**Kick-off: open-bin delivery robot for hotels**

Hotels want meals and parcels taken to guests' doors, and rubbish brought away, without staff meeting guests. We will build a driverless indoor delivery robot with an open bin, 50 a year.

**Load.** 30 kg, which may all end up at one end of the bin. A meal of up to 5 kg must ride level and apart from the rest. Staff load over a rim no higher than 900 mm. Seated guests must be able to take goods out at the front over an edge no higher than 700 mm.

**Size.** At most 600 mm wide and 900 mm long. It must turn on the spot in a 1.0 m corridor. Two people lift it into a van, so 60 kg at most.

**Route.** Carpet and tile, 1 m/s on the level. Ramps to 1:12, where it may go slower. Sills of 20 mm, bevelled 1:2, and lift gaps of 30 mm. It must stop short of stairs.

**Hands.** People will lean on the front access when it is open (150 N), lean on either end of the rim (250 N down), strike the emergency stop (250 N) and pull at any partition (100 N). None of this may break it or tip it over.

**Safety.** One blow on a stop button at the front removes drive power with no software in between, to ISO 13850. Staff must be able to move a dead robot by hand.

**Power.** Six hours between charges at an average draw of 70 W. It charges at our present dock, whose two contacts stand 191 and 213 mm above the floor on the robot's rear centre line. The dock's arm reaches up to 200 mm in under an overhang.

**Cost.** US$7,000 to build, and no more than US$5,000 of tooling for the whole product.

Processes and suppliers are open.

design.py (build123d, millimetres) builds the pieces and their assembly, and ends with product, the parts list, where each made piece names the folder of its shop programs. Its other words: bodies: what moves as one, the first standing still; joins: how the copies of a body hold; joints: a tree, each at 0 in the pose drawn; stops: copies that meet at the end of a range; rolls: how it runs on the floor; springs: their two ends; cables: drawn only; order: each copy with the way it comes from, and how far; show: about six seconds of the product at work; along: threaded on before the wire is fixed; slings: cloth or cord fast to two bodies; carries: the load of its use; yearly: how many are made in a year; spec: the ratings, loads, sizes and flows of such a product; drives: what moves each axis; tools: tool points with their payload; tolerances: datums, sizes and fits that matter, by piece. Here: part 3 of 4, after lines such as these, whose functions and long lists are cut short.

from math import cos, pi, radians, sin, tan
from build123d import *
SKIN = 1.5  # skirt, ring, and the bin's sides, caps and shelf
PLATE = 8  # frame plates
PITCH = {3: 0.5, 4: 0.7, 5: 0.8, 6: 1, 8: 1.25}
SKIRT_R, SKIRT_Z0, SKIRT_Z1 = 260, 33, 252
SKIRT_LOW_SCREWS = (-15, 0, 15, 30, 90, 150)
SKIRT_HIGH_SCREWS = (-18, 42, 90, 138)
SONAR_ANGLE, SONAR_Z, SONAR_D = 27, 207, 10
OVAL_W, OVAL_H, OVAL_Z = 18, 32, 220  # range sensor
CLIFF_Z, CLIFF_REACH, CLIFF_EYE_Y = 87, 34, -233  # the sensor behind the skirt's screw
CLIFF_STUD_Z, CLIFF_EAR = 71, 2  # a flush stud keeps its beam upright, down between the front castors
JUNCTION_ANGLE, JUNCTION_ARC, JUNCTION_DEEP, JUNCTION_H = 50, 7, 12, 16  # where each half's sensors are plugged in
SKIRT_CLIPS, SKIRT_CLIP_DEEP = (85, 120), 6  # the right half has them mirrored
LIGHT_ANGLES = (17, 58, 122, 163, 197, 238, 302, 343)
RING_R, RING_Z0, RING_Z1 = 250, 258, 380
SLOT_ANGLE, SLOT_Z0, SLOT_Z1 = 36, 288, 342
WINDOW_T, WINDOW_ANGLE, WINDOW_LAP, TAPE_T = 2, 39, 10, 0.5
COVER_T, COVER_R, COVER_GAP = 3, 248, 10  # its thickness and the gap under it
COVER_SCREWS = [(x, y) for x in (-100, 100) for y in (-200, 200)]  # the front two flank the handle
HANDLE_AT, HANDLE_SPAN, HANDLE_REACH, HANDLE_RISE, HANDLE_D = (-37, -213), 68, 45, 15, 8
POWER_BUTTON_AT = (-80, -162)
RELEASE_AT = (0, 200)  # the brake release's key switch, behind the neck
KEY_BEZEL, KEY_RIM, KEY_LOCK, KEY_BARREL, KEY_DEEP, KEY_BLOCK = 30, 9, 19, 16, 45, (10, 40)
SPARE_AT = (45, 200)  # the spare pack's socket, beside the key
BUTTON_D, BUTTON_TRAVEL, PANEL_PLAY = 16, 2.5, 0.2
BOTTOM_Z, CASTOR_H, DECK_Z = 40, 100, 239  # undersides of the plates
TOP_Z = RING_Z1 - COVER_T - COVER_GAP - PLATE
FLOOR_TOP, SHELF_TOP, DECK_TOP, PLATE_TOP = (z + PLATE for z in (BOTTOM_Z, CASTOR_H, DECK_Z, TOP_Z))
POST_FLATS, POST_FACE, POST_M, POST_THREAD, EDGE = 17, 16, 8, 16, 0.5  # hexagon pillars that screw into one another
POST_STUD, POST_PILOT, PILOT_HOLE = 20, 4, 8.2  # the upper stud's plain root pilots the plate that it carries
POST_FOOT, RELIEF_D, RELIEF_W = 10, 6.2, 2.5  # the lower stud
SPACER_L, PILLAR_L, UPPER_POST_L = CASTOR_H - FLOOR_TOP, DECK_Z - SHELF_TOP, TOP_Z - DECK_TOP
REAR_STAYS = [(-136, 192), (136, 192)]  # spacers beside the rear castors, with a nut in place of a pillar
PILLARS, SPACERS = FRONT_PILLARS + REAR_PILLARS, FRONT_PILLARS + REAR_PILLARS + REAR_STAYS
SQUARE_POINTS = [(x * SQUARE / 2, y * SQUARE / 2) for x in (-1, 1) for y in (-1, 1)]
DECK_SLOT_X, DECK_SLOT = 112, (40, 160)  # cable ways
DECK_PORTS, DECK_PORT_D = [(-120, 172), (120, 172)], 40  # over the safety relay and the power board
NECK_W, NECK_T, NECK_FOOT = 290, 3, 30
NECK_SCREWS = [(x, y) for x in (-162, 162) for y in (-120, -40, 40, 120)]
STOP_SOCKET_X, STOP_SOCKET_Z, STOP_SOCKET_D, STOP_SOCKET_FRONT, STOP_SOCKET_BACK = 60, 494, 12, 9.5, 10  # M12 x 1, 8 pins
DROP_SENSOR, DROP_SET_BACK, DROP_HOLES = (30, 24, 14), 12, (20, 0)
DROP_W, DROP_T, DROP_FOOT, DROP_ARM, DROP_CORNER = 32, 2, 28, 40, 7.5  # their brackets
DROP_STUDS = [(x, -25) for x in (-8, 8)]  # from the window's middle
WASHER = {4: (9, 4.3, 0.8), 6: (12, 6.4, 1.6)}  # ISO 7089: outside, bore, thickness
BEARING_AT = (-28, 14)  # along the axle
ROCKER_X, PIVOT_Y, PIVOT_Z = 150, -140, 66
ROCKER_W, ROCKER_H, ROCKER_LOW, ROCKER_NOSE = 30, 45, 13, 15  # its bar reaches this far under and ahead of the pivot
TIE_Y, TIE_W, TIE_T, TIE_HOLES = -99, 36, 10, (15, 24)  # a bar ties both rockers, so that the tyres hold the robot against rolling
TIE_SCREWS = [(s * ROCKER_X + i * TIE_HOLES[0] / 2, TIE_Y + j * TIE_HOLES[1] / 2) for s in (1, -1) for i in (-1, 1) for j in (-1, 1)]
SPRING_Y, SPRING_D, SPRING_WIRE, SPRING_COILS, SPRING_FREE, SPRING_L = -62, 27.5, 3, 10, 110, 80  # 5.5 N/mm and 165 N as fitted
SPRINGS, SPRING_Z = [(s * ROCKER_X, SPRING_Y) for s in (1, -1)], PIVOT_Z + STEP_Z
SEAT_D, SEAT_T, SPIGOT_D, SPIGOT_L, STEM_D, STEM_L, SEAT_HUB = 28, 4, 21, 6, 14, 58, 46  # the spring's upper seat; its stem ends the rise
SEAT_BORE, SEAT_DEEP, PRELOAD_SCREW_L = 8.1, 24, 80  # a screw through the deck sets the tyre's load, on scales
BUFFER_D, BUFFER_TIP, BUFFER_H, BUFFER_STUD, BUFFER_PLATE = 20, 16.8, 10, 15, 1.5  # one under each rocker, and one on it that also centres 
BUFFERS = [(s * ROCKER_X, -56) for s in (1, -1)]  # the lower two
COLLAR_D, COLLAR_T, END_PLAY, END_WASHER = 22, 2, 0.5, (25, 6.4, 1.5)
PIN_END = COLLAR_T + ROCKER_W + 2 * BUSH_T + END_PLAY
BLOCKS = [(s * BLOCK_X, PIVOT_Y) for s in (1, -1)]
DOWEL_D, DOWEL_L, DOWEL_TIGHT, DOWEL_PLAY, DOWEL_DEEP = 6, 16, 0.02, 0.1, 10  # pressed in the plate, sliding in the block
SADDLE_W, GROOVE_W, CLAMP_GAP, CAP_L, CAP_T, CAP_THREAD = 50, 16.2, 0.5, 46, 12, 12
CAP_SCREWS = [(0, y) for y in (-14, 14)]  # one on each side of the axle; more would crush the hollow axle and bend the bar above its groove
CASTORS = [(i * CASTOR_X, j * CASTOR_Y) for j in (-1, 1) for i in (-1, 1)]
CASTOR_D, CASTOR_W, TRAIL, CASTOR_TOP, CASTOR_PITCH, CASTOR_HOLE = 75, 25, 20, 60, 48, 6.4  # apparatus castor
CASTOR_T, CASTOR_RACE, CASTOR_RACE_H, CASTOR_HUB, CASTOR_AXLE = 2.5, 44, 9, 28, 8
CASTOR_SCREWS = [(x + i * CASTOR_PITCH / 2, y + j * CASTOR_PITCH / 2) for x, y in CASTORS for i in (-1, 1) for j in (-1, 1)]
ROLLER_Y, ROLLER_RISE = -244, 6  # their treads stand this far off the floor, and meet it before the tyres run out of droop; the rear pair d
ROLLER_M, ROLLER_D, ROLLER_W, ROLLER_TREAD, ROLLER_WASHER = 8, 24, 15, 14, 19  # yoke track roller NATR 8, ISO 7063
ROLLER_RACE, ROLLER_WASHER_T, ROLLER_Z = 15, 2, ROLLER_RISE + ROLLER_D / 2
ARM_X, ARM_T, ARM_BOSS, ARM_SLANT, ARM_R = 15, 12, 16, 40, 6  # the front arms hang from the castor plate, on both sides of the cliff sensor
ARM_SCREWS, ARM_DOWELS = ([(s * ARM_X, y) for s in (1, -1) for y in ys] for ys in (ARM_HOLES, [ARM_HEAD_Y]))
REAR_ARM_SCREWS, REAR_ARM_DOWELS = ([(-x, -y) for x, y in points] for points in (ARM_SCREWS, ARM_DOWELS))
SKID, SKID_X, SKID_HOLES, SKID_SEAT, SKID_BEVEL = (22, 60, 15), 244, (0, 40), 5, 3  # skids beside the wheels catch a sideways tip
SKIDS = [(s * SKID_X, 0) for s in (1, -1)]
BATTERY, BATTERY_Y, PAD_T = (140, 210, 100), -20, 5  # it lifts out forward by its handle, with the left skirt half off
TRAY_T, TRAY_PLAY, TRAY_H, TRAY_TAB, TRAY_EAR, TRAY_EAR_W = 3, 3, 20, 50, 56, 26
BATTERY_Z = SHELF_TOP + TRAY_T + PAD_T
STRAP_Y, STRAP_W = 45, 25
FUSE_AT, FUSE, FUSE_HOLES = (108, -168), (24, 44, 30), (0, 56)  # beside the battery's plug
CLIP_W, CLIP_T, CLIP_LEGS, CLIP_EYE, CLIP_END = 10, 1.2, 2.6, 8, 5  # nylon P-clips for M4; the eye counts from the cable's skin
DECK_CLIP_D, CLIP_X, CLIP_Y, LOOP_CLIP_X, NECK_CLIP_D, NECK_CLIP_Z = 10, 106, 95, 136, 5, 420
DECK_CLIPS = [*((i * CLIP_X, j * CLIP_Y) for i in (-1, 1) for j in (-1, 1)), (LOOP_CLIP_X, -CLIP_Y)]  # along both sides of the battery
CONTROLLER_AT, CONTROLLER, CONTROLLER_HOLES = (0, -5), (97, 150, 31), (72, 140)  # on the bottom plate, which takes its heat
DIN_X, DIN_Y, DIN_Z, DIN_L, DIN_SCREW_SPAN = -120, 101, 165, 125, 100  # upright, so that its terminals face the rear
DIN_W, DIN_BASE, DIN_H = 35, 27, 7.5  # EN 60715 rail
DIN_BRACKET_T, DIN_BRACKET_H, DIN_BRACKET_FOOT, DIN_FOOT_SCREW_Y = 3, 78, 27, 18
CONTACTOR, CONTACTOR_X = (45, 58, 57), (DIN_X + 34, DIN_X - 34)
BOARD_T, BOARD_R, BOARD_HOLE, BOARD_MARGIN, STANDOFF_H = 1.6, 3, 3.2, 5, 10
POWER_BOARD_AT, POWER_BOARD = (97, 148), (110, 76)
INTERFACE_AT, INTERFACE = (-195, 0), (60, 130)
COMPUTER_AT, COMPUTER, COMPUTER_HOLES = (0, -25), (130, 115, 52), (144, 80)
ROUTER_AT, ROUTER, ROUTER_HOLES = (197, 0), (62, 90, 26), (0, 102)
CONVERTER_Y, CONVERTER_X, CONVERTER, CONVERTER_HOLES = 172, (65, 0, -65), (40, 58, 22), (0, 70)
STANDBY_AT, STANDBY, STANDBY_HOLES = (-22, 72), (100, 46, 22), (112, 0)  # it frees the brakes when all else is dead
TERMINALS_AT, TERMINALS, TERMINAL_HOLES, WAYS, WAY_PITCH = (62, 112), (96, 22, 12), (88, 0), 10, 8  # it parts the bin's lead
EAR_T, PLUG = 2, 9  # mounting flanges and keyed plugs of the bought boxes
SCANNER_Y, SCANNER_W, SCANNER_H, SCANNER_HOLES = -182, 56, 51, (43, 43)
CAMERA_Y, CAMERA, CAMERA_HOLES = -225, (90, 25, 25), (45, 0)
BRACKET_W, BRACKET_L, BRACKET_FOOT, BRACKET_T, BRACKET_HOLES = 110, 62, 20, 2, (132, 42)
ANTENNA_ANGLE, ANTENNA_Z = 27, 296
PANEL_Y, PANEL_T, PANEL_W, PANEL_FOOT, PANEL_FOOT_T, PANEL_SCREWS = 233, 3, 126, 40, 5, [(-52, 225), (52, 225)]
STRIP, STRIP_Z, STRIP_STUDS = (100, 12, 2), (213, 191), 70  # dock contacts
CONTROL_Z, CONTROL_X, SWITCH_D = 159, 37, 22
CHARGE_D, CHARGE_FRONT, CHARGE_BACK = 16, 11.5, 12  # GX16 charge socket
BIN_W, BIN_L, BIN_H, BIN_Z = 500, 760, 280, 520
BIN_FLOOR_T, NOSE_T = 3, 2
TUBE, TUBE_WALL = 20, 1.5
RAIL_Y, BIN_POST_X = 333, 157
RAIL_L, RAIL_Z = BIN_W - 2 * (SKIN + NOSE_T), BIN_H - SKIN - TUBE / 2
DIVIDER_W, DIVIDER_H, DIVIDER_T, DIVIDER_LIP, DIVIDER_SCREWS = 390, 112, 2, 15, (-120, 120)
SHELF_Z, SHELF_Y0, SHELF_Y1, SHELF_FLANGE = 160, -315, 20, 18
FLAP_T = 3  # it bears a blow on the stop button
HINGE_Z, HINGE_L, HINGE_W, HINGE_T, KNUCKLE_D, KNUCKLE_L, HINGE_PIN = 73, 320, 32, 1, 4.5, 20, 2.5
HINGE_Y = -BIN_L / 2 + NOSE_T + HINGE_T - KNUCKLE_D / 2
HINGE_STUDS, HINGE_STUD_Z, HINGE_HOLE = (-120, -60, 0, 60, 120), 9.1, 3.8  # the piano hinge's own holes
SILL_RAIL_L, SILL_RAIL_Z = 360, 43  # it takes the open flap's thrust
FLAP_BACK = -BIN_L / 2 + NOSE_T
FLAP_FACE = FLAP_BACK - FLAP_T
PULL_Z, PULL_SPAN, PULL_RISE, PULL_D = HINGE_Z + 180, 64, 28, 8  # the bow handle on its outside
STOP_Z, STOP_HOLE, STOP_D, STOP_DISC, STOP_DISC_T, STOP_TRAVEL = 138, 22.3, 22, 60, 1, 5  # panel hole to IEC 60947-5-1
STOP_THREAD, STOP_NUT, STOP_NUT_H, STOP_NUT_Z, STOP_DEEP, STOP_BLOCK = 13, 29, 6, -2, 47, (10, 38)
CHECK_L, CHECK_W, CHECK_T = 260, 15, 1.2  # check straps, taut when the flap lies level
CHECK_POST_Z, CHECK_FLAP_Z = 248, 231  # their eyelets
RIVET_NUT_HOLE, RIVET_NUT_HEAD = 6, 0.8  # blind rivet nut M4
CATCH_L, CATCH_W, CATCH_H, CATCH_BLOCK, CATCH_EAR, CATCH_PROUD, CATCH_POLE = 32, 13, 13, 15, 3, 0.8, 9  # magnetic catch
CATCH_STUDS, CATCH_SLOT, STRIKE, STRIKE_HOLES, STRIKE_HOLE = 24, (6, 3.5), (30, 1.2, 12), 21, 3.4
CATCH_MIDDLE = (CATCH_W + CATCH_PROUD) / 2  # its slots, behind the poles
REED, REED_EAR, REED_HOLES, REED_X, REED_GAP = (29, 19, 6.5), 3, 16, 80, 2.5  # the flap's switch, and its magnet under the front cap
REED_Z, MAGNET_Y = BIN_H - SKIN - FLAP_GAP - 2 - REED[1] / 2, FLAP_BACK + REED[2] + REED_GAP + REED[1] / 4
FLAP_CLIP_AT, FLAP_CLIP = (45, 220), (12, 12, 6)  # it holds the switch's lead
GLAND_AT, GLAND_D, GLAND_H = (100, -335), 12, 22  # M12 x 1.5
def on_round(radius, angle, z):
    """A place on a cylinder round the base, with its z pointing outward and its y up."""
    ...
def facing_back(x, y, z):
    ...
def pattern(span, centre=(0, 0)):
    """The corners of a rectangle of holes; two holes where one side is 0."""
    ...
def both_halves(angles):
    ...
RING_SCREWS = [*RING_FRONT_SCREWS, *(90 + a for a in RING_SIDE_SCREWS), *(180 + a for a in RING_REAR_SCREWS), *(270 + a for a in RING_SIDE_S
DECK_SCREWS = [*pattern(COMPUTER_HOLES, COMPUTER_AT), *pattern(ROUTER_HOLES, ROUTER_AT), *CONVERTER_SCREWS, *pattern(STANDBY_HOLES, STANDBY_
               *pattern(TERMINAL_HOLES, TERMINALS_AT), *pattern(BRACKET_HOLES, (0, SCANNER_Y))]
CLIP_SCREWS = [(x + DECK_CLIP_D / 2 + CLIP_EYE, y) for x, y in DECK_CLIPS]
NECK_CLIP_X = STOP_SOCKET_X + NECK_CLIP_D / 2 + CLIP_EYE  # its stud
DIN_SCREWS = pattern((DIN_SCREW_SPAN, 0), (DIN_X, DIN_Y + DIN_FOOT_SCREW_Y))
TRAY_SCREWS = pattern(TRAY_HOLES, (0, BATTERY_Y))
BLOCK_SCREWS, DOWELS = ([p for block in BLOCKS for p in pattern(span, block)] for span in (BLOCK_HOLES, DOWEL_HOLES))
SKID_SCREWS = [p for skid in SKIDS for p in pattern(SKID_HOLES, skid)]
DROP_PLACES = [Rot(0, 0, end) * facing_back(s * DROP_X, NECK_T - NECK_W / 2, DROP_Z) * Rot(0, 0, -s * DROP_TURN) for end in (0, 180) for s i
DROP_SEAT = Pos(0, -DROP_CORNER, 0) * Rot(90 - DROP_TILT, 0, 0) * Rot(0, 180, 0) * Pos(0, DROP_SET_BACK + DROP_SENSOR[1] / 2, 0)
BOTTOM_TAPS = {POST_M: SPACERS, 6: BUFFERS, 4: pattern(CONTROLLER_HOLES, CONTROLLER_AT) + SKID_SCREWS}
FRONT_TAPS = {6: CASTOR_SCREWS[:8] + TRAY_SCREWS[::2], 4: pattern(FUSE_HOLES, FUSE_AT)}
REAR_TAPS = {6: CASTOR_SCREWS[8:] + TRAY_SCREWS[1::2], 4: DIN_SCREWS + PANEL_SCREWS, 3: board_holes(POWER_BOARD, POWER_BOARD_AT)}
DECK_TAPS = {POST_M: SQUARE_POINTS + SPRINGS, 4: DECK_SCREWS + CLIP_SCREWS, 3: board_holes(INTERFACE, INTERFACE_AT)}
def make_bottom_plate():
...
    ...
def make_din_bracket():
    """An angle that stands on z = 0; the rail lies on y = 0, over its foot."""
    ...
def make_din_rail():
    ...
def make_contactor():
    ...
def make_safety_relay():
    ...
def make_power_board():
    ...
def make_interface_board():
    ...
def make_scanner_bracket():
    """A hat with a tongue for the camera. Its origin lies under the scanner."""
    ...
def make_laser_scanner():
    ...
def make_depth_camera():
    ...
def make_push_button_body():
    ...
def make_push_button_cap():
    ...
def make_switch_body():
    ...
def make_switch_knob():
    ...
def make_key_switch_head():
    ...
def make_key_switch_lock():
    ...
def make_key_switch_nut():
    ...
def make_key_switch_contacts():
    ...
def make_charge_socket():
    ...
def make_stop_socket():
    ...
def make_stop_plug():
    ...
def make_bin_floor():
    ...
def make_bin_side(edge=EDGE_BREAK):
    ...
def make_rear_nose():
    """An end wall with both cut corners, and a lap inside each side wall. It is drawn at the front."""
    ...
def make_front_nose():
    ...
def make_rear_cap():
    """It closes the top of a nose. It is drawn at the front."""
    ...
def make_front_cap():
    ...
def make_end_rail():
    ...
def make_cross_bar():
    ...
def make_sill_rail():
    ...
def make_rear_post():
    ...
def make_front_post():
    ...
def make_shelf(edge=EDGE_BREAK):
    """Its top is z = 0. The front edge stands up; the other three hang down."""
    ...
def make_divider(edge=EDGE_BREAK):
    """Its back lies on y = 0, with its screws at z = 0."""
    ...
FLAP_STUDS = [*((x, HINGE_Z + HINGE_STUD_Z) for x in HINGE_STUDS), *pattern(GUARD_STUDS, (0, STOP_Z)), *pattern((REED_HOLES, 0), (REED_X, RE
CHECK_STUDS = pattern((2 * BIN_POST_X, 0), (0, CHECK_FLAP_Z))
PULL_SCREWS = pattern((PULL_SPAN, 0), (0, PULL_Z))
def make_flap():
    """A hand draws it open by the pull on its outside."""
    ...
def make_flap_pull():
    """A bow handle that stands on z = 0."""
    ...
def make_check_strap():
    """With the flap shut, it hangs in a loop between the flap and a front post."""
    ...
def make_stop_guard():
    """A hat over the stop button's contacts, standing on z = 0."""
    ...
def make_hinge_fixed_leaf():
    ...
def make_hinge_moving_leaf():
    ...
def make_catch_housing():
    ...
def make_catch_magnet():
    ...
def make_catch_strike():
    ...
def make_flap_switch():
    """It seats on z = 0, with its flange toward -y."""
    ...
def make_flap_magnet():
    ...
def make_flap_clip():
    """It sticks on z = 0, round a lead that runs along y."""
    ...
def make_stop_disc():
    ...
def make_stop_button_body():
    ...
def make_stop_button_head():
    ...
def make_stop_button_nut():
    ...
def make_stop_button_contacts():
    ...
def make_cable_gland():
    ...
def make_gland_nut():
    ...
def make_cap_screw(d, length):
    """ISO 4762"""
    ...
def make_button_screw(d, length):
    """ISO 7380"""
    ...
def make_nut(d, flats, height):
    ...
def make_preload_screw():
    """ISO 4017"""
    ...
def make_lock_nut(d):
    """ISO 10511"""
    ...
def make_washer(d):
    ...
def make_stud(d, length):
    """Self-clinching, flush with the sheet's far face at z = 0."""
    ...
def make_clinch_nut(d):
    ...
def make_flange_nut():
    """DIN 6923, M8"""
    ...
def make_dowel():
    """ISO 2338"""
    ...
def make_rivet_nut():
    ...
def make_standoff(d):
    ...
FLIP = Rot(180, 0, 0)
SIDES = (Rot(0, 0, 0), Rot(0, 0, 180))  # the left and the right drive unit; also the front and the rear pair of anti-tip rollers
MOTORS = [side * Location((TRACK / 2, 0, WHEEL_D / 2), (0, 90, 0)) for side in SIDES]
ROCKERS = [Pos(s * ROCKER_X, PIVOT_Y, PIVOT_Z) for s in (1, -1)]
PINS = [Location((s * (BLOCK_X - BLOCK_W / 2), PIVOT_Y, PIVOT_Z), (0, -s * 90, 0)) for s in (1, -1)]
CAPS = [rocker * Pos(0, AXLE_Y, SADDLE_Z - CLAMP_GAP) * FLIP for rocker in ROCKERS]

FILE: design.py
ROLLERS = [end * Location((s * (ARM_X + ARM_T / 2), ROLLER_Y, ROLLER_Z), (0, s * 90, 0)) for end in SIDES for s in (1, -1)]
CLIFF = on_round(SKIRT_R - SKIN - 0.05, 0, CLIFF_Z)
RELEASE = Pos(*RELEASE_AT, RING_Z1)
BIN = Pos(0, 0, BIN_Z)
HINGE = BIN * Pos(0, HINGE_Y, HINGE_Z)
STOP_BUTTON = BIN * Location((0, FLAP_FACE - STOP_DISC_T, STOP_Z), (90, 0, 0))
NECK_INSIDE = NECK_T - NECK_W / 2
STOP_SOCKET = Location((STOP_SOCKET_X, NECK_INSIDE, STOP_SOCKET_Z), (90, 0, 0))
POWER_BUTTON = Pos(*POWER_BUTTON_AT, RING_Z1)
CHECK_ANCHORS = [BIN * Location((x, -RAIL_Y - TUBE / 2, CHECK_POST_Z), (90, 0, 0)) for x, z in CHECK_STUDS]
DIVIDER_NUTS = [BIN * Location((x, -TUBE / 2, RAIL_Z), (90, 0, 0)) for x in DIVIDER_SCREWS]
SKIRT_SCREWS = [(a + turn, z + PLATE / 2) for turn in (0, 180) for angles, z in ((SKIRT_LOW_SCREWS, BOTTOM_Z), (SKIRT_HIGH_SCREWS, DECK_Z)) for a in angles]
SONARS = both_halves((SONAR_ANGLE, 180 - SONAR_ANGLE))
SILL_STUDS = [(x, HINGE_Z - HINGE_STUD_Z) for x in HINGE_STUDS]
FLAP_NUT_SEATS = [HINGE_T] * len(HINGE_STUDS) + [SKIN] * 4 + [REED_EAR] * 2
DOCK_STUDS = [(x, z) for z in STRIP_Z for x in (-STRIP_STUDS / 2, STRIP_STUDS / 2)]
DIN_FACE, RAIL_SCREWS = DIN_Y + DIN_H, (DIN_X - DIN_SCREW_SPAN / 2, DIN_X + DIN_SCREW_SPAN / 2)
BOARD_POSTS = [(*p, SHELF_TOP) for p in REAR_TAPS[3]] + [(*p, DECK_TOP) for p in DECK_TAPS[3]]
CATCH = BIN * Location((0, FLAP_BACK + STRIKE[1], BIN_H - SKIN), (0, 180, 0))
CATCH_POINTS = pattern((CATCH_STUDS, 0), (0, CATCH_MIDDLE))
SEAT_Z = SPRING_Z + SPRING_L
M4_WASHER, M6_WASHER, M4_NUT = WASHER[4][2], WASHER[6][2], 3.2


def at(points, z, turn=Rot(0, 0, 0)):
    return [Pos(x, y, z) * turn for x, y in points]


def placed(places, piece):
    return [place * piece for place in places]


if __name__ == "__main__":
    assembly = Compound(children=[
        # frame
        Pos(0, 0, BOTTOM_Z) * make_bottom_plate(),  # Bottom plate-1
        Pos(0, 0, CASTOR_H) * make_front_castor_plate(),  # Front castor plate-1
        Pos(0, 0, CASTOR_H) * make_rear_shelf(),  # Rear shelf-1
        Pos(0, 0, DECK_Z) * make_deck(),  # Deck-1
        Pos(0, 0, TOP_Z) * make_top_plate(),  # Top plate-1
        *placed(at(SPACERS, FLOOR_TOP), make_spacer()),  # Spacer
        *placed(at(PILLARS, SHELF_TOP), make_pillar()),  # Pillar
        *placed(at(SQUARE_POINTS, DECK_TOP), make_upper_post()),  # Upper post
        *placed(at(PILLARS, DECK_TOP) + at(SQUARE_POINTS, PLATE_TOP) + at(REAR_STAYS, SHELF_TOP), make_flange_nut()),  # Frame nut
        Pos(0, 0, PLATE_TOP) * make_neck(),  # Neck-1
        *placed(at(NECK_SCREWS, PLATE_TOP + NECK_T), make_washer(6)),  # Neck washer
        *placed(at(NECK_SCREWS, PLATE_TOP + NECK_T + M6_WASHER), make_button_screw(6, 12)),  # Neck screw
        *placed(at(SQUARE_POINTS, BIN_Z - NECK_T, FLIP), make_clinch_nut(6)),  # Clinch nut
        *placed(DROP_PLACES, make_drop_bracket()),  # Drop bracket
        *placed([p * DROP_SEAT for p in DROP_PLACES], make_drop_sensor()),  # Drop sensor
        *placed([p * DROP_SEAT * q for p in DROP_PLACES for q in at(pattern(DROP_HOLES), -DROP_T, FLIP)], make_button_screw(3, 8)),  # Drop sensor screw
        *placed([p * q for p in DROP_PLACES for q in at(DROP_STUDS, -NECK_T)], make_stud(4, 12)),  # Drop stud
        *placed([p * q for p in DROP_PLACES for q in at(DROP_STUDS, DROP_T)], make_lock_nut(4)),  # Drop nut
        # drive units
        *placed(MOTORS, make_hub_motor_axle()),  # Hub motor axle
        *placed(MOTORS, make_hub_motor_stator()),  # Hub motor stator
        *placed(MOTORS, make_hub_motor_brake()),  # Hub motor brake
        *placed(MOTORS, make_hub_motor_encoder()),  # Hub motor encoder
        *placed(MOTORS, make_hub_motor_rotor()),  # Hub motor rotor
        *placed(MOTORS, make_hub_motor_cover()),  # Hub motor cover
        *placed([m * Pos(0, 0, z) for m in MOTORS for z in BEARING_AT], make_bearing_inner_ring()),  # Bearing inner ring
        *placed([m * Pos(0, 0, z) for m in MOTORS for z in BEARING_AT], make_bearing_outer_ring()),  # Bearing outer ring
        *placed(MOTORS, make_tyre()),  # Tyre
        *placed(ROCKERS, make_rocker()),  # Rocker
        *placed(CAPS, make_axle_cap()),  # Axle cap
        *placed([cap * p for cap in CAPS for p in at(CAP_SCREWS, CAP_T)], make_cap_screw(6, 20)),  # Clamp screw
        *placed([r * Location((s * ROCKER_W / 2, 0, 0), (0, s * 90, 0)) for r in ROCKERS for s in (1, -1)], make_pivot_bush()),  # Pivot bush
        Pos(0, 0, PIVOT_Z - TIE_T) * make_tie_bar(),  # Tie bar-1
        *placed(at(TIE_SCREWS, SPRING_Z), make_button_screw(6, 25)),  # Tie screw
        *placed(at(BLOCKS, FLOOR_TOP), make_pivot_block()),  # Pivot block
        *placed(at(DOWELS, BOTTOM_Z), make_dowel()),  # Block dowel
        *placed(at(BLOCK_SCREWS, BOTTOM_Z, FLIP), make_button_screw(6, 20)),  # Block screw
        *placed(PINS, make_pivot_pin()),  # Pivot pin
        *placed([pin * Pos(0, 0, PIN_END) for pin in PINS], sleeve(*END_WASHER)),  # Pivot washer
        *placed([pin * Pos(0, 0, PIN_END + END_WASHER[2]) for pin in PINS], make_button_screw(6, 12)),  # Pivot screw
        *placed(at(BUFFERS, FLOOR_TOP, FLIP) + at(SPRINGS, SPRING_Z, FLIP), make_rocker_buffer()),  # Rocker buffer
        *placed(at(BUFFERS, FLOOR_TOP, FLIP) + at(SPRINGS, SPRING_Z, FLIP), make_buffer_stud()),  # Buffer stud
        *placed(at(SPRINGS, SPRING_Z), make_wheel_spring()),  # Wheel spring
        *placed(at(SPRINGS, SEAT_Z), make_spring_seat()),  # Spring seat
        *placed(at(SPRINGS, SEAT_Z + SEAT_HUB - SEAT_DEEP + PRELOAD_SCREW_L), make_preload_screw()),  # Preload screw
        *placed(at(SPRINGS, DECK_TOP), make_nut(POST_M, 13, 6.8)),  # Preload nut
        # castors
        *placed(at(CASTORS, CASTOR_H), make_castor_top()),  # Castor top
        *placed(at(CASTORS, CASTOR_H), make_castor_fork()),  # Castor fork
        *placed([Location((x, y + TRAIL, CASTOR_D / 2), (0, 90, 0)) for x, y in CASTORS], make_castor_wheel()),  # Castor wheel
        *placed(at(CASTOR_SCREWS, CASTOR_H - CASTOR_T, FLIP), make_button_screw(6, 10)),  # Castor screw
        *placed([end * p for end in SIDES for p in at([(s * ARM_X, 0) for s in (1, -1)], 0)], make_roller_arm()),  # Roller arm
        *placed(at(ARM_DOWELS + REAR_ARM_DOWELS, SHELF_TOP - DOWEL_L), make_dowel()),  # Arm dowel
        *placed(at(ARM_SCREWS + REAR_ARM_SCREWS, SHELF_TOP), make_button_screw(6, 20)),  # Arm screw
        *placed(at(SKIDS, BOTTOM_Z), make_side_skid()),  # Side skid
        *placed(at(SKID_SCREWS, BOTTOM_Z - SKID_SEAT, FLIP), make_button_screw(4, 12)),  # Skid screw
        *placed(ROLLERS, make_roller_hub()),  # Roller hub
        *placed(ROLLERS, make_anti_tip_roller()),  # Anti-tip roller

        *placed([p * Pos(0, 0, ROLLER_W) for p in ROLLERS], make_button_screw(ROLLER_M, 25)),  # Roller screw
        # supply and drive electrics
        Pos(0, BATTERY_Y, SHELF_TOP) * make_battery_tray(),  # Battery tray-1
        *placed(at(TRAY_SCREWS, SHELF_TOP + TRAY_T), make_button_screw(6, 12)),  # Tray screw
        Pos(0, BATTERY_Y, SHELF_TOP + TRAY_T) * make_battery_pad(),  # Battery pad-1
        Pos(0, BATTERY_Y, BATTERY_Z) * make_battery(),  # Battery-1
        *placed(at(pattern((0, 2 * STRAP_Y), (0, BATTERY_Y)), SHELF_TOP), make_battery_strap()),  # Battery strap
        Pos(*FUSE_AT, SHELF_TOP) * make_fuse_holder(),  # Main fuse-1
        *placed(at(FRONT_TAPS[4], SHELF_TOP + EAR_T), make_button_screw(4, 8)),  # Fuse screw
        Pos(*CONTROLLER_AT, FLOOR_TOP) * make_motor_controller(),  # Motor controller-1
        Pos(DIN_X, DIN_Y, SHELF_TOP) * make_din_bracket(),  # DIN bracket-1
        *placed(at(DIN_SCREWS, SHELF_TOP + DIN_BRACKET_T), make_button_screw(4, 8)),  # Bracket screw
        *placed([facing_back(x, DIN_Y - DIN_BRACKET_T, DIN_Z) * FLIP for x in RAIL_SCREWS], make_clinch_nut(4)),  # Rail nut
        facing_back(DIN_X, DIN_Y, DIN_Z) * make_din_rail(),  # DIN rail-1
        *placed([facing_back(x, DIN_Y + 1, DIN_Z) for x in RAIL_SCREWS], make_button_screw(4, 8)),  # Rail screw
        *placed([facing_back(x, DIN_FACE, DIN_Z) for x in CONTACTOR_X], make_contactor()),  # Contactor
        facing_back(DIN_X, DIN_FACE, DIN_Z) * make_safety_relay(),  # Safety relay-1
        *placed([Pos(p) for p in BOARD_POSTS], make_standoff(3)),  # Standoff
        *placed([Pos(x, y, z + STANDOFF_H + BOARD_T) for x, y, z in BOARD_POSTS], make_button_screw(3, 6)),  # Board screw
        Pos(*POWER_BOARD_AT, SHELF_TOP + STANDOFF_H) * make_power_board(),  # Power board-1
        # service panel
        Pos(0, 0, SHELF_TOP) * make_service_panel(),  # Service panel-1
        *placed(at(PANEL_SCREWS, SHELF_TOP + PANEL_FOOT_T), make_button_screw(4, 12)),  # Panel screw
        *placed([facing_back(0, PANEL_Y + PANEL_T, z) for z in STRIP_Z], make_dock_strip()),  # Dock strip
        *placed([facing_back(x, PANEL_Y + PANEL_T + STRIP[2], z) * FLIP for x, z in DOCK_STUDS], make_stud(4, 15)),  # Dock stud
        *placed([facing_back(x, PANEL_Y, z) * FLIP for x, z in DOCK_STUDS], make_nut(4, 7, M4_NUT)),  # Dock nut
        *placed([facing_back(x, PANEL_Y - M4_NUT, z) * FLIP for x, z in DOCK_STUDS], make_lock_nut(4)),  # Terminal nut
        facing_back(0, PANEL_Y, CONTROL_Z) * make_switch_body(),  # Main switch body-1
        facing_back(0, PANEL_Y + PANEL_T, CONTROL_Z) * make_nut(SWITCH_D, 26, 3),  # Main switch nut-1
        facing_back(0, PANEL_Y + 8, CONTROL_Z) * make_switch_knob(),  # Main switch knob-1
        facing_back(CONTROL_X, PANEL_Y, CONTROL_Z) * make_charge_socket(),  # Charge socket-1
        facing_back(CONTROL_X, PANEL_Y + PANEL_T, CONTROL_Z) * make_nut(CHARGE_D, 18, 2),  # Charge socket nut-1
        *placed([POWER_BUTTON, facing_back(-CONTROL_X, PANEL_Y + PANEL_T, CONTROL_Z)], make_push_button_body()),  # Push button body
        *placed([POWER_BUTTON, facing_back(-CONTROL_X, PANEL_Y + PANEL_T, CONTROL_Z)], make_push_button_cap()),  # Push button cap
        *placed([POWER_BUTTON * Pos(0, 0, -COVER_T) * FLIP, facing_back(-CONTROL_X, PANEL_Y, CONTROL_Z) * FLIP], make_nut(BUTTON_D, 18, 3)),  # Push button nut
        # deck
        Pos(*COMPUTER_AT, DECK_TOP) * make_computer(),  # Computer-1
        Pos(*ROUTER_AT, DECK_TOP) * make_router(),  # Router-1
        Pos(CONVERTER_X[0], CONVERTER_Y, DECK_TOP) * make_converter(),  # Computer converter-1
        Pos(CONVERTER_X[1], CONVERTER_Y, DECK_TOP) * make_converter(),  # Interface converter-1
        Pos(CONVERTER_X[2], CONVERTER_Y, DECK_TOP) * make_converter(),  # Safety converter-1
        Pos(*STANDBY_AT, DECK_TOP) * make_standby_pack(),  # Standby pack-1
        Pos(*TERMINALS_AT, DECK_TOP) * make_terminal_block(),  # Terminal block-1
        Pos(*INTERFACE_AT, DECK_TOP + STANDOFF_H) * make_interface_board(),  # Interface board-1
        Pos(0, SCANNER_Y, DECK_TOP) * make_scanner_bracket(),  # Scanner bracket-1
        Pos(0, SCANNER_Y, SLOT_Z0) * make_laser_scanner(),  # Laser scanner-1
        Pos(0, CAMERA_Y, SLOT_Z0) * make_depth_camera(),  # Depth camera-1
        *placed(at(pattern(SCANNER_HOLES, (0, SCANNER_Y)) + pattern(CAMERA_HOLES, (0, CAMERA_Y)), SLOT_Z0 - BRACKET_T, FLIP), make_button_screw(3, 8)),  # Sensor screw
        *placed(at(BOTTOM_TAPS[4][:4], FLOOR_TOP + EAR_T), make_button_screw(4, 8)),  # Controller screw with thread lock
        *placed(at(DECK_SCREWS, DECK_TOP + EAR_T), make_button_screw(4, 8)),  # Unit screw
        *placed([Location((0, 0, DECK_TOP), (0, 0, a)) for a in LIGHT_ANGLES], make_light_diffuser()),  # Light diffuser
        Pos(0, 0, DECK_TOP) * make_light_ring(),  # Light ring-1
        *placed([Location((0, 0, DECK_TOP + 1), (0, 0, a)) for a in LIGHT_ANGLES], make_led_tape()),  # LED tape
        # cable fittings
        *placed(at(pattern((2 * DECK_SLOT_X, 0)), DECK_Z), make_slot_edging()),  # Slot edging
        *placed(at(DECK_PORTS, DECK_Z), make_port_edging()),  # Port edging
        *placed(at(DECK_CLIPS, DECK_Z, FLIP), make_cable_clip(DECK_CLIP_D)),  # Deck clip
        *placed([*at(CLIP_SCREWS, DECK_Z - CLIP_LEGS, FLIP), facing_back(NECK_CLIP_X, NECK_INSIDE + CLIP_LEGS, NECK_CLIP_Z)], make_washer(4)),  # Clip washer
        *placed(at(CLIP_SCREWS, DECK_Z - CLIP_LEGS - M4_WASHER, FLIP), make_button_screw(4, 10)),  # Clip screw
        Location((STOP_SOCKET_X, NECK_INSIDE, NECK_CLIP_Z), (-90, 0, 0)) * make_cable_clip(NECK_CLIP_D),  # Neck clip-1
        facing_back(NECK_CLIP_X, -NECK_W / 2, NECK_CLIP_Z) * make_stud(4, 12),  # Clip stud-1
        facing_back(NECK_CLIP_X, NECK_INSIDE + CLIP_LEGS + M4_WASHER, NECK_CLIP_Z) * make_lock_nut(4),  # Clip nut-1
        # covers
        Pos(0, 0, SKIRT_Z0) * make_left_skirt(),  # Left skirt-1
        Pos(0, 0, SKIRT_Z0) * make_right_skirt(),  # Right skirt-1
        *placed([on_round(SKIRT_R, a, z) for a, z in SKIRT_SCREWS], make_button_screw(4, 8)),  # Skirt screw
        *placed([on_round(SKIRT_R, a, SONAR_Z) for a in SONARS], make_ultrasonic_sensor()),  # Ultrasonic sensor
        Pos(0, 0, OVAL_Z) * make_sensor_bezel(),  # Sensor bezel-1
        on_round(SKIRT_R, 0, OVAL_Z) * make_range_sensor(),  # Range sensor-1
        CLIFF * make_cliff_sensor(),  # Cliff sensor-1
        on_round(SKIRT_R, 0, CLIFF_STUD_Z) * FLIP * make_stud(3, 10),  # Cliff stud-1
        CLIFF * Pos(0, CLIFF_STUD_Z - CLIFF_Z, -CLIFF_EAR) * FLIP * make_lock_nut(3),  # Cliff nut-1
        *placed([Location((0, 0, SONAR_Z), (0, 0, s * JUNCTION_ANGLE)) for s in (1, -1)], make_sensor_junction()),  # Sensor junction
        *placed([Location((0, 0, SONAR_Z), (0, 0, s * a)) for s in (1, -1) for a in SKIRT_CLIPS], make_skirt_clip()),  # Skirt clip
        on_round(SKIRT_R, 0, CLIFF_Z) * make_button_screw(3, 8),  # Cliff sensor screw-1
        Pos(0, 0, RING_Z0) * make_front_ring_panel(),  # Front ring panel-1
        *placed([Location((0, 0, RING_Z0), (0, 0, a)) for a in (90, 270)], make_side_ring_panel()),  # Side ring panel
        Location((0, 0, RING_Z0), (0, 0, 180)) * make_rear_ring_panel(),  # Rear ring panel-1
        *placed([on_round(RING_R, a, TOP_Z + PLATE / 2) for a in RING_SCREWS], make_button_screw(4, 10)),  # Ring screw
        Pos(0, 0, SLOT_Z0 - WINDOW_LAP) * make_scanner_window(),  # Scanner window-1
        *placed([Pos(0, 0, z) for z in (SLOT_Z0 - WINDOW_LAP, SLOT_Z1 + 1)], make_window_tape()),  # Window tape
        Location((0, 0, ANTENNA_Z), (0, 0, ANTENNA_ANGLE)) * make_antenna(),  # Antenna-1
        Pos(0, 0, RING_Z1 - COVER_T) * make_top_cover(),  # Top cover-1
        *placed(at(COVER_SCREWS, PLATE_TOP), make_standoff(4)),  # Cover spacer
        *placed(at(COVER_SCREWS, RING_Z1), make_button_screw(4, 10)),  # Cover screw
        RELEASE * make_key_switch_head(),  # Brake release switch body-1
        RELEASE * make_key_switch_lock(),  # Brake release switch lock-1
        RELEASE * Pos(0, 0, -COVER_T) * FLIP * make_key_switch_nut(),  # Brake release switch nut-1
        RELEASE * make_key_switch_contacts(),  # Brake release switch contacts-1
        Pos(*SPARE_AT, RING_Z1 - COVER_T) * make_stop_socket(),  # Spare socket-1
        Pos(*SPARE_AT, RING_Z1) * make_nut(STOP_SOCKET_D, 14, 2),  # Spare socket nut-1
        Pos(*HANDLE_AT, RING_Z1) * make_handle(),  # Handle-1
        *placed(at(pattern((HANDLE_SPAN, 0), HANDLE_AT), RING_Z1 - COVER_T, FLIP), make_button_screw(4, 10)),  # Handle screw
        STOP_SOCKET * make_stop_socket(),  # Stop socket-1
        STOP_SOCKET * Pos(0, 0, NECK_T) * make_nut(STOP_SOCKET_D, 14, 2),  # Stop socket nut-1
        STOP_SOCKET * make_stop_plug(),  # Stop plug-1
        # bin
        BIN * make_bin_floor(),  # Bin floor-1
        *placed([BIN * side for side in SIDES], make_bin_side()),  # Bin side
        BIN * make_front_nose(),  # Front nose-1
        BIN * Rot(0, 0, 180) * make_rear_nose(),  # Rear nose-1
        BIN * Pos(0, 0, BIN_H - SKIN) * make_front_cap(),  # Front cap-1
        BIN * Location((0, 0, BIN_H - SKIN), (0, 0, 180)) * make_rear_cap(),  # Rear cap-1
        *placed([BIN * Location((-RAIL_L / 2, y, RAIL_Z), (0, 90, 0)) for y in (-RAIL_Y, RAIL_Y)], make_end_rail()),  # End rail
        BIN * Location((-RAIL_L / 2, 0, RAIL_Z), (0, 90, 0)) * make_cross_bar(),  # Cross bar-1
        BIN * Location((-SILL_RAIL_L / 2, FLAP_BACK + TUBE / 2, SILL_RAIL_Z), (0, 90, 0)) * make_sill_rail(),  # Sill rail-1
        *placed([BIN * Pos(s * BIN_POST_X, -RAIL_Y, BIN_FLOOR_T) for s in (-1, 1)], make_front_post()),  # Front post
        *placed([BIN * Pos(s * BIN_POST_X, RAIL_Y, BIN_FLOOR_T) for s in (1, -1)], make_rear_post()),  # Rear post
        BIN * Pos(0, 0, SHELF_Z) * make_shelf(),  # Shelf-1
        BIN * Pos(0, -TUBE / 2 - RIVET_NUT_HEAD, RAIL_Z) * make_divider(),  # Divider-1
        *placed(DIVIDER_NUTS + CHECK_ANCHORS, make_rivet_nut()),  # Rivet nut
        *placed([p * Pos(0, 0, RIVET_NUT_HEAD + DIVIDER_T) for p in DIVIDER_NUTS], make_button_screw(4, 12)),  # Divider screw
        *placed(at(SQUARE_POINTS, BIN_Z + BIN_FLOOR_T), make_washer(6)),  # Bin washer
        *placed(at(SQUARE_POINTS, BIN_Z + BIN_FLOOR_T + M6_WASHER), make_button_screw(6, 12)),  # Bin screw
        BIN * Pos(*GLAND_AT, BIN_FLOOR_T) * make_cable_gland(),  # Cable gland-1
        BIN * Pos(GLAND_AT) * FLIP * make_gland_nut(),  # Gland nut-1
        # flap
        BIN * make_flap(),  # Flap-1
        BIN * Location((0, FLAP_FACE, PULL_Z), (90, 0, 0)) * make_flap_pull(),  # Flap pull-1
        *placed([BIN * facing_back(x, FLAP_BACK, z) for x, z in PULL_SCREWS], make_button_screw(4, 10)),  # Pull screw
        HINGE * make_hinge_fixed_leaf(),  # Hinge fixed leaf-1
        HINGE * make_hinge_moving_leaf(),  # Hinge moving leaf-1
        *placed([BIN * Pos(x, 0, 0) for x, z in CHECK_STUDS], make_check_strap()),  # Check strap
        *placed([BIN * facing_back(x, FLAP_FACE, z) for x, z in CHECK_STUDS], make_stud(4, 12)),  # Strap stud
        *placed([BIN * facing_back(x, FLAP_BACK + CHECK_T, z) for x, z in CHECK_STUDS] + [p * Pos(0, 0, RIVET_NUT_HEAD + CHECK_T) for p in CHECK_ANCHORS], make_washer(4)),  # Strap washer
        *placed([BIN * facing_back(x, FLAP_BACK + CHECK_T + M4_WASHER, z) for x, z in CHECK_STUDS], make_lock_nut(4)),  # Strap nut
        *placed([p * Pos(0, 0, RIVET_NUT_HEAD + CHECK_T + M4_WASHER) for p in CHECK_ANCHORS], make_button_screw(4, 12)),  # Strap screw
        BIN * facing_back(0, FLAP_BACK, STOP_Z) * make_stop_guard(),  # Stop guard-1
        *placed([BIN * facing_back(x, FLAP_FACE, z) for x, z in FLAP_STUDS], make_stud(3, 10)),  # Flap stud
        *placed([BIN * facing_back(x, FLAP_BACK + t, z) for (x, z), t in zip(FLAP_STUDS, FLAP_NUT_SEATS)], make_lock_nut(3)),  # Flap nut
        *placed([BIN * facing_back(x, -BIN_L / 2, z) for x, z in SILL_STUDS], make_stud(3, 8)),  # Sill stud
        *placed([BIN * facing_back(x, FLAP_BACK + HINGE_T, z) for x, z in SILL_STUDS], make_lock_nut(3)),  # Sill nut
        *placed([CATCH * p for p in at(CATCH_POINTS, -SKIN)], make_stud(3, 10)),  # Catch stud
        *placed([CATCH * p for p in at(CATCH_POINTS, CATCH_EAR)], make_lock_nut(3)),  # Catch nut
        CATCH * make_catch_housing(),  # Catch housing-1
        CATCH * make_catch_magnet(),  # Catch magnet-1
        CATCH * make_catch_strike(),  # Catch strike-1
        BIN * facing_back(REED_X, FLAP_BACK, REED_Z) * make_flap_switch(),  # Flap switch-1
        BIN * facing_back(FLAP_CLIP_AT[0], FLAP_BACK, FLAP_CLIP_AT[1]) * make_flap_clip(),  # Flap clip-1
        BIN * Pos(REED_X, MAGNET_Y, BIN_H - SKIN) * make_flap_magnet(),  # Flap magnet-1
        STOP_BUTTON * Pos(0, 0, -STOP_DISC_T) * make_stop_disc(),  # Stop disc-1
        STOP_BUTTON * make_stop_button_body(),  # Emergency stop body-1
        STOP_BUTTON * make_stop_button_head(),  # Emergency stop head-1
        STOP_BUTTON * Pos(0, 0, -STOP_DISC_T - FLAP_T - STOP_NUT_Z) * make_stop_button_nut(),  # Emergency stop nut-1
        STOP_BUTTON * make_stop_button_contacts(),  # Emergency stop contacts-1
    ])


# ================================================================ product
def copies(name, first, last=None):
    """Names of the copies first to last; with one number, that many from 1."""
    return [f"{name}-{k}" for k in (range(first, last + 1) if last else range(1, first + 1))]


def made(folder, material, finish):
    return {"folder": folder, "material": material, "finish": finish}


def bought(name, material, finish, grams, *threads):
    return {"bought": name, "material": material, "finish": finish, "grams": grams, **({"threads": list(threads)} if threads else {})}


def thread(d, z0, z1, male=False, pitch=None, xy=(0, 0)):
    return {"male": male, "d": d, "pitch": pitch or PITCH[d], "from": [*xy, z0], "to": [*xy, z1]}


def tapped_for_pillars(places):
    return {"threads": [thread(POST_M, 0, PLATE, xy=p) for p in places]}


def made_pillar(folder, length, footed):
    foot = thread(POST_M, -RELIEF_W, -POST_FOOT, True) if footed else thread(POST_M, 0, POST_THREAD)
    return {**made(folder, BAR, BRIGHT), "threads": [foot, thread(POST_M, length + POST_PILOT, length + POST_STUD, True)]}


SHEET, BAR, EXTRUSION = "aluminium 5052-H32", "aluminium 6061-T6", "aluminium 6063-T6"
WHITE, BLACK, BRIGHT = "#efecec paint", "#141416 paint", "plain aluminium"
HUB_MOTOR = "brushless hub servo motor 6.5 inch, 24 V 250 W, 5 N m, 12 N m peak, Hall sensors, 4096-count encoder, spring brake 6 N m, sealed 6003 bearings"
CASTOR = "apparatus swivel castor, top plate 60 x 60, holes 48 x 48, 75 x 25 polyurethane, 100 high, 20 trail, 75 kg"
ROLLER = "yoke track roller NATR 8 PP, 8 x 24 x 15, needle bearing, sealed, black oxide, 5 kN static"
STOP = "emergency stop button 22 mm, 40 mm head, twist release, 3 NC"
BUTTON = "panel push button 16 mm, momentary, flush, 3 A, lit blue"
SWITCH = "rotary battery main switch 22 mm, 50 A 32 V DC"
RELEASE_SWITCH = "panel key switch 22 mm, 2 positions, spring return, key out at rest only, 1 NO + 1 NC, 10 A"
BUFFER = "rubber foot with stud 20 x 10, M6 x 15, 17 kg"
PIANO = "piano hinge 32 x 1, cut to 320 long, white-coated steel, holes every 60"
MAGNET = "light magnetic catch 32 x 13, strike plate 30 x 12, 2 kg"
GLAND = "nylon strain-relief gland M12 x 1.5 with its nut, for 3 to 6.5 mm cable"
M12_SOCKET, GX16 = "round panel socket M12 x 1, 8 pins, 2 A, keyed", "round panel socket M16 x 1, 3 pins, 7 A, keyed"
SPARE_SOCKET = "round panel socket M12 x 1, 4 pins, 4 A, keyed"

PIECES = {
    "Bottom plate": {**made("bottom_plate", "mild steel S235", "black zinc steel"), **tapped_for_pillars(BOTTOM_TAPS[POST_M])},
    "Front castor plate": made("front_castor_plate", BAR, BRIGHT),
    "Rear shelf": made("rear_shelf", BAR, BRIGHT),
    "Deck": {**made("deck", BAR, "black anodised aluminium"), **tapped_for_pillars(DECK_TAPS[POST_M])},
    "Top plate": made("top_plate", BAR, "black anodised aluminium"),
    "Spacer": made_pillar("spacer", SPACER_L, True),
    "Pillar": made_pillar("pillar", PILLAR_L, False),
    "Upper post": made_pillar("upper_post", UPPER_POST_L, True),
    "Neck": made("neck", SHEET, BLACK),
    "Drop bracket": made("drop_bracket", SHEET, BLACK),
    "Rocker": made("rocker", BAR, BRIGHT),
    "Axle cap": made("axle_cap", BAR, BRIGHT),
    "Tie bar": made("tie_bar", BAR, BRIGHT),
    "Wheel spring": made("wheel_spring", "spring steel", "blackened steel"),
    "Spring seat": made("spring_seat", BAR, BRIGHT),
    "Pivot block": made("pivot_block", BAR, BRIGHT),
    "Pivot pin": made("pivot_pin", "stainless steel 303", "stainless steel"),
    "DIN bracket": made("din_bracket", SHEET, BRIGHT),
    "Battery tray": made("battery_tray", SHEET, BRIGHT),
    "Battery pad": made("battery_pad", "foam", "dark grey foam"),
    "Power board": made("power_board", "FR4", "green"),
    "Interface board": made("interface_board", "FR4", "green"),
    "Service panel": made("service_panel", "PA12", "black plastic"),
    "Dock strip": made("dock_strip", "copper", "nickel"),
    "Scanner bracket": made("scanner_bracket", SHEET, BLACK),
    "Light ring": made("light_ring", SHEET, BLACK),
    "Light diffuser": made("light_diffuser", "acrylic", "#2438ff plastic"),
    "Left skirt": made("left_skirt", SHEET, WHITE),
    "Right skirt": made("right_skirt", SHEET, WHITE),
    "Sensor bezel": made("sensor_bezel", "PA12", "black plastic"),
    "Front ring panel": made("front_ring_panel", SHEET, WHITE),
    "Side ring panel": made("side_ring_panel", SHEET, WHITE),
    "Rear ring panel": made("rear_ring_panel", SHEET, WHITE),
    "Scanner window": made("scanner_window", "acrylic", "#0c0c14 plastic"),  # black to the eye, clear to infrared
    "Top cover": made("top_cover", SHEET, BLACK),
    "Bin floor": made("bin_floor", SHEET, WHITE),
    "Bin side": made("bin_side", SHEET, WHITE),
    "Front nose": made("front_nose", SHEET, WHITE),
    "Rear nose": made("rear_nose", SHEET, WHITE),
    "Front cap": made("front_cap", SHEET, WHITE),
    "Rear cap": made("rear_cap", SHEET, WHITE),
    "End rail": made("end_rail", EXTRUSION, WHITE),
    "Sill rail": made("sill_rail", EXTRUSION, WHITE),
    "Cross bar": made("cross_bar", EXTRUSION, WHITE),
    "Front post": made("front_post", EXTRUSION, WHITE),
    "Rear post": made("rear_post", EXTRUSION, WHITE),
    "Shelf": made("shelf", SHEET, WHITE),
    "Divider": made("divider", SHEET, WHITE),
    "Flap": made("flap", SHEET, WHITE),
    "Stop guard": made("stop_guard", SHEET, WHITE),
    "Roller arm": made("roller_arm", BAR, "black anodised aluminium"),
    "Side skid": made("side_skid", "PA12", "black plastic"),

    "Hub motor axle": bought(HUB_MOTOR, "steel", "steel", 140),
    "Hub motor stator": bought(HUB_MOTOR, "electrical steel and copper", "copper", 1000),
    "Hub motor brake": bought(HUB_MOTOR, "steel", "blackened steel", 400),
    "Hub motor encoder": bought(HUB_MOTOR, "FR4", "green", 15),
    "Hub motor rotor": bought(HUB_MOTOR, "aluminium", BLACK, 850),
    "Hub motor cover": bought(HUB_MOTOR, "aluminium", BLACK, 180),
    "Bearing inner ring": bought(HUB_MOTOR, "bearing steel", "steel", 14),
    "Bearing outer ring": bought(HUB_MOTOR, "bearing steel", "steel", 25),
    "Tyre": bought(HUB_MOTOR, "rubber", "dark grey rubber", 420),
    "Castor top": bought(CASTOR, "zinc steel", "zinc steel", 110),
    "Castor fork": bought(CASTOR, "zinc steel", "zinc steel", 170),
    "Castor wheel": bought(CASTOR, "polyurethane", "dark grey plastic", 90),
    "Roller hub": bought(ROLLER, "bearing steel", "blackened steel", 16),
    "Anti-tip roller": bought(ROLLER, "bearing steel", "blackened steel", 26),
    "Pivot bush": bought("flanged plain bush 16 x 18 x 12, flange 24, plastic", "filled pa6 with solid lubricant", "dark grey plastic", 1.22),
    "Pivot washer": bought("large or penny washer M6, 25 x 1.5, zinc steel", "mild steel", "zinc steel", 5.4),
    "Rocker buffer": bought(BUFFER, "rubber", "black rubber", 2.72),
    "Buffer stud": bought(BUFFER, "zinc steel", "zinc steel", 5.79, thread(6, 0, BUFFER_STUD, True)),
    "Battery": bought("LiFePO4 battery 25.6 V 20 Ah, 8 cells, with 40 A protection board, thermistor, RS-485 charge gauge, handle and keyed sockets", "lithium cells in shrink sleeve", "#1560c8 plastic", 5000),
    "Battery strap": {**bought("hook-and-loop cinch strap 25 x 600", "nylon webbing", "dark grey fabric", 15), "flexible": True},
    "Standby pack": bought("NiMH standby pack 24 V 0.7 Ah, with its own step-up trickle charger, output diode, fuse and keyed sockets", "nickel cells in an abs case", "grey plastic", 280),
    "Motor controller": bought("two-channel servo motor controller 24 V, 2 x 15 A, 30 A peak, RS-485, with logic supply, two enable inputs, brake outputs on a supply input of their own, and brake release terminals", "aluminium", BLACK, 430),
    "DIN rail": bought("DIN rail 35 x 7.5, 125 long", "zinc steel", "zinc steel", 42),
    "Contactor": bought("DC contactor 32 A with mirror contact, coil 24 V with suppressor, DIN rail clip", "pa6", "light grey plastic", 220),
    "Safety relay": bought("two-channel safety relay 24 V, four safety contacts 5 A and a signal output, monitored reset and feedback loop, DIN rail clip", "pa6", "yellow plastic", 180),
    "Main fuse": bought("covered fuse holder with 30 A 32 V maxi blade fuse, screw-on", "pa6", "black plastic", 40),
    "Terminal block": bought("barrier terminal block, 10 ways, 8 mm pitch, 10 A, screw-on", "pa6", "black plastic", 35),
    "Brake release switch body": bought(RELEASE_SWITCH, "pa6", "black plastic", 12, thread(SWITCH_D, -2, -KEY_BARREL, True, 1.5)),
    "Brake release switch lock": bought(RELEASE_SWITCH, "zinc alloy", "chrome", 16),
    "Brake release switch nut": bought(RELEASE_SWITCH, "pa6", "grey plastic", 2.5, thread(SWITCH_D, 0, 5, pitch=1.5)),
    "Brake release switch contacts": bought(RELEASE_SWITCH, "pa6", "grey plastic", 30),
    "Main switch body": bought(SWITCH, "pa6", "black plastic", 60, thread(SWITCH_D, 0, 8, True, 1)),
    "Main switch nut": bought(SWITCH, "brass", "nickel", 5, thread(SWITCH_D, 0, 3, pitch=1)),
    "Main switch knob": bought(SWITCH, "pa6", "red plastic", 6),
    "Charge socket": bought(GX16, "zinc", "nickel", 12, thread(CHARGE_D, 0, CHARGE_FRONT, True, 1)),
    "Charge socket nut": bought(GX16, "brass", "nickel", 1.4, thread(CHARGE_D, 0, 2, pitch=1)),
    "Stop socket": bought(M12_SOCKET, "zinc", "nickel", 7, thread(STOP_SOCKET_D, 0, STOP_SOCKET_FRONT, True, 1)),
    "Stop socket nut": bought(M12_SOCKET, "brass", "nickel", 1, thread(STOP_SOCKET_D, 0, 2, pitch=1)),
    "Spare socket": bought(SPARE_SOCKET, "zinc", "nickel", 7, thread(STOP_SOCKET_D, 0, STOP_SOCKET_FRONT, True, 1)),
    "Spare socket nut": bought(SPARE_SOCKET, "brass", "nickel", 1, thread(STOP_SOCKET_D, 0, 2, pitch=1)),
    "Stop plug": bought("round cable plug with an M12 x 1 locking ring, 8 contacts, 2 A, keyed", "zinc", "nickel", 12, thread(STOP_SOCKET_D, STOP_SOCKET_FRONT - 4, STOP_SOCKET_FRONT, pitch=1)),
    "Push button body": bought(BUTTON, "stainless steel 304", "black plastic", 14, thread(BUTTON_D, 0, -15, True, 1)),
    "Push button cap": bought(BUTTON, "PC", "#2438ff plastic", 1),
    "Push button nut": bought(BUTTON, "brass", "nickel", 2.4, thread(BUTTON_D, 0, 3, pitch=1)),
    "Computer": bought("fanless industrial computer 12 V 30 W, Ethernet, USB and RS-485", "aluminium", "dark grey paint", 1000),
    "Router": bought("industrial Wi-Fi router 12 V 4 W, with aerial socket", "aluminium", "#28508c paint", 180),
    "Antenna": bought("self-adhesive flexible Wi-Fi antenna 2.4 and 5 GHz", "polyimide", "black plastic", 2),
    "Computer converter": bought("DC-DC converter 24 V to 12 V, 6 A", "aluminium", BRIGHT, 110),
    "Interface converter": bought("DC-DC converter 24 V to 5 V, 3 A", "aluminium", BRIGHT, 100),

    "Safety converter": bought("DC-DC converter 24 V stabilised, 2 A", "aluminium", BRIGHT, 100),
    "Laser scanner": bought("planar laser scanner, 20 m, 12 V 3 W, Ethernet", "pc", "black plastic", 130, *(thread(3, 0, 8, xy=p) for p in pattern(SCANNER_HOLES))),
    "Depth camera": bought("stereo depth camera, USB, 5 V 2 W", "aluminium", "dark grey paint", 75, *(thread(3, 0, 8, xy=p) for p in pattern(CAMERA_HOLES))),
    "Ultrasonic sensor": bought("ultrasonic range sensor, 10 mm head, 5 V, RS-485", "abs", "grey plastic", 8),
    "Range sensor": bought("infrared range sensor, 5 V, RS-485", "abs", "black plastic", 6),
    "Cliff sensor": bought("infrared cliff sensor, 5 V, RS-485", "abs", "black plastic", 7, thread(3, 0, -8)),
    "Drop sensor": bought("time-of-flight range sensor, 2 m, 100 Hz, 5 V, RS-485", "abs", "black plastic", 10, *(thread(3, 0, 8, xy=p) for p in pattern(DROP_HOLES))),
    "Sensor junction": bought("self-adhesive three-way bus junction with a keyed socket", "abs", "black plastic", 5),
    "Skirt clip": bought("self-adhesive cable clip 3 mm", "pa6", "black plastic", 0.6),
    "LED tape": {**bought("self-adhesive sealed blue LED tape 5 V 0.6 W, 8 wide, cut to 83 long", "polyimide", "black plastic", 1.5), "flexible": True},
    "Window tape": bought("double-sided acrylic foam tape 9 x 0.5", "foam", "black foam", 1),
    "Handle": bought("offset pull handle, 8 mm, 68 mm centres, M4", "aluminium", "#f4f0ea paint", 26, *(thread(4, 0, 8.5, xy=p) for p in pattern((HANDLE_SPAN, 0)))),
    "Flap pull": bought("bow handle, 8 mm, 64 mm centres, 32 high, M4", "aluminium", "#f4f0ea paint", 15, *(thread(4, 0, 8.5, xy=p) for p in pattern((PULL_SPAN, 0)))),
    "Hinge fixed leaf": bought(PIANO, "steel", WHITE, 66),
    "Hinge moving leaf": bought(PIANO, "steel", WHITE, 53),
    "Check strap": {**bought("check strap, 15 mm polyester webbing, two M4 eyelets 260 apart, 1 kN", "polyester webbing", "light grey fabric", 6), "flexible": True},
    "Slot edging": {**bought("rubber edge channel for 8 mm plate, cut to 365 long", "rubber", "black rubber", 9), "flexible": True},
    "Port edging": {**bought("rubber edge channel for 8 mm plate, cut to 125 long", "rubber", "black rubber", 3), "flexible": True},
    "Deck clip": {**bought("nylon P-clip 10 mm, 10 wide, M4, black", "pa6", "black plastic", 0.85), "flexible": True},
    "Neck clip": {**bought("nylon P-clip 5 mm, 10 wide, M4, black", "pa6", "black plastic", 0.5), "flexible": True},
    "Catch housing": bought(MAGNET, "abs", "white plastic", 2),
    "Catch magnet": bought(MAGNET, "ferrite magnet between mild steel poles", "zinc steel", 5.5),
    "Catch strike": bought(MAGNET, "mild steel", "zinc steel", 3.2),
    "Flap switch": bought("flange-mount magnetic door switch 29 x 19, reed contact closed within 8 mm of its magnet, 0.5 A, with lead", "pa6", "white plastic", 6),
    "Flap magnet": bought("self-adhesive actuating magnet 29 x 9.5 for a magnetic door switch", "pa6", "white plastic", 6),
    "Flap clip": bought("self-adhesive cable clip 3 mm", "pa6", "white plastic", 0.6),
    "Stop disc": bought("yellow legend disc 60 mm for a 22 mm stop button", "pvc", "#e8b030 plastic", 3),
    "Emergency stop body": bought(STOP, "pa6", "black plastic", 14, thread(STOP_D, -0.5, -STOP_THREAD, True, 1.5)),
    "Emergency stop head": bought(STOP, "pa6", "#b42420 plastic", 14),
    "Emergency stop nut": bought(STOP, "pa6", "grey plastic", 4, thread(STOP_D, STOP_NUT_Z - STOP_NUT_H, STOP_NUT_Z, pitch=1.5)),
    "Emergency stop contacts": bought(STOP, "pa6", "grey plastic", 38),
    "Cable gland": bought(GLAND, "pa6", "light grey plastic", 4, thread(GLAND_D, 0, -8, True, 1.5)),
    "Gland nut": bought(GLAND, "pa6", "black plastic", 1, thread(GLAND_D, 0, 4, pitch=1.5)),
    "Standoff": bought("brass board standoff M3, 10 high, with a 6 mm stud", "brass", "brass", 2.2, thread(3, 0, -6, True), thread(3, STANDOFF_H, STANDOFF_H - 7)),
    "Cover spacer": bought("brass standoff M4, 10 high, with an 8 mm stud", "brass", "brass", 3.61, thread(4, 0, -8, True), thread(4, STANDOFF_H, STANDOFF_H - 8)),
    "Frame nut": bought("flange nut M8, smooth, class 8, zinc plated, DIN 6923", "steel, class 8", "zinc steel", 7.86, thread(POST_M, 0, 8)),
    "Rivet nut": bought("steel rivet nut M4 with a 9 mm flat head, for walls to 3 mm", "zinc steel", "zinc steel", 1.4, thread(4, -4, -10)),
    # Screws and studs that go into tapped metal get medium thread lock; M6 is tightened to 6 N m, the pillars and their nuts to 8, and the rollers' M8 to 15.
    "Clamp screw": {"bought": "ISO4762 M6x20"},
    "Block dowel": {"bought": "ISO2338 6x16"},
    "Castor screw": {"bought": "ISO7380 M6x10"},
    "Block screw": {"bought": "ISO7380 M6x20"},
    "Arm dowel": {"bought": "ISO2338 6x16"},
    "Arm screw": {"bought": "ISO7380 M6x20"},
    "Roller screw": {"bought": "ISO7380 M8x25", "finish": "blackened steel"},
    "Tie screw": {"bought": "ISO7380 M6x25"},
    "Preload screw": {"bought": "ISO4017 M8x80"},
    "Preload nut": {"bought": "ISO4032 M8"},
    "Skirt screw": {"bought": "ISO7380 M4x8", "finish": "stainless steel"},
    **{name: {"bought": "ISO7380 M6x12"} for name in ("Neck screw", "Bin screw", "Tray screw", "Pivot screw")},
    **{name: {"bought": "ISO7380 M4x8"} for name in ("Rail screw", "Bracket screw", "Fuse screw", "Unit screw", "Controller screw with thread lock")},
    **{name: {"bought": "ISO7380 M4x10", "finish": "stainless steel"} for name in ("Ring screw", "Handle screw", "Clip screw", "Pull screw")},
    **{name: {"bought": "ISO7380 M4x12", "finish": "stainless steel"} for name in ("Panel screw", "Divider screw", "Strap screw", "Skid screw")},
    **{name: {"bought": "ISO7380 M3x8", "finish": "stainless steel"} for name in ("Sensor screw", "Cliff sensor screw", "Drop sensor screw")},
    "Cover screw": {"bought": "ISO7380 M4x10", "finish": "blackened steel"},
    "Board screw": {"bought": "ISO7380 M3x6"},
    "Clinch nut": {"bought": "CLINCH M6"},
    "Rail nut": {"bought": "CLINCH M4"},
    **{name: {"bought": "STUD M3x10", "finish": WHITE} for name in ("Flap stud", "Catch stud", "Cliff stud")},
    "Sill stud": {"bought": "STUD M3x8", "finish": WHITE},
    "Strap stud": {"bought": "STUD M4x12", "finish": WHITE},
    **{name: {"bought": "STUD M4x12", "finish": BLACK} for name in ("Clip stud", "Drop stud")},
    **{name: {"bought": "ISO10511 M3"} for name in ("Flap nut", "Sill nut", "Catch nut", "Cliff nut")},
    "Dock stud": {"bought": "STUD M4x15"},
    "Dock nut": {"bought": "ISO4032 M4"},
    **{name: {"bought": "ISO10511 M4"} for name in ("Terminal nut", "Strap nut", "Clip nut", "Drop nut")},
    **{name: {"bought": "ISO7089 M4"} for name in ("Strap washer", "Clip washer")},
    **{name: {"bought": "ISO7089 M6"} for name in ("Neck washer", "Bin washer")},
}

UP, DOWN, AHEAD, BACK, LEFT, RIGHT = [0, 0, 1], [0, 0, -1], [0, -1, 0], [0, 1, 0], [1, 0, 0], [-1, 0, 0]
DRIVE_SIDES = {"left": 1, "right": 2}
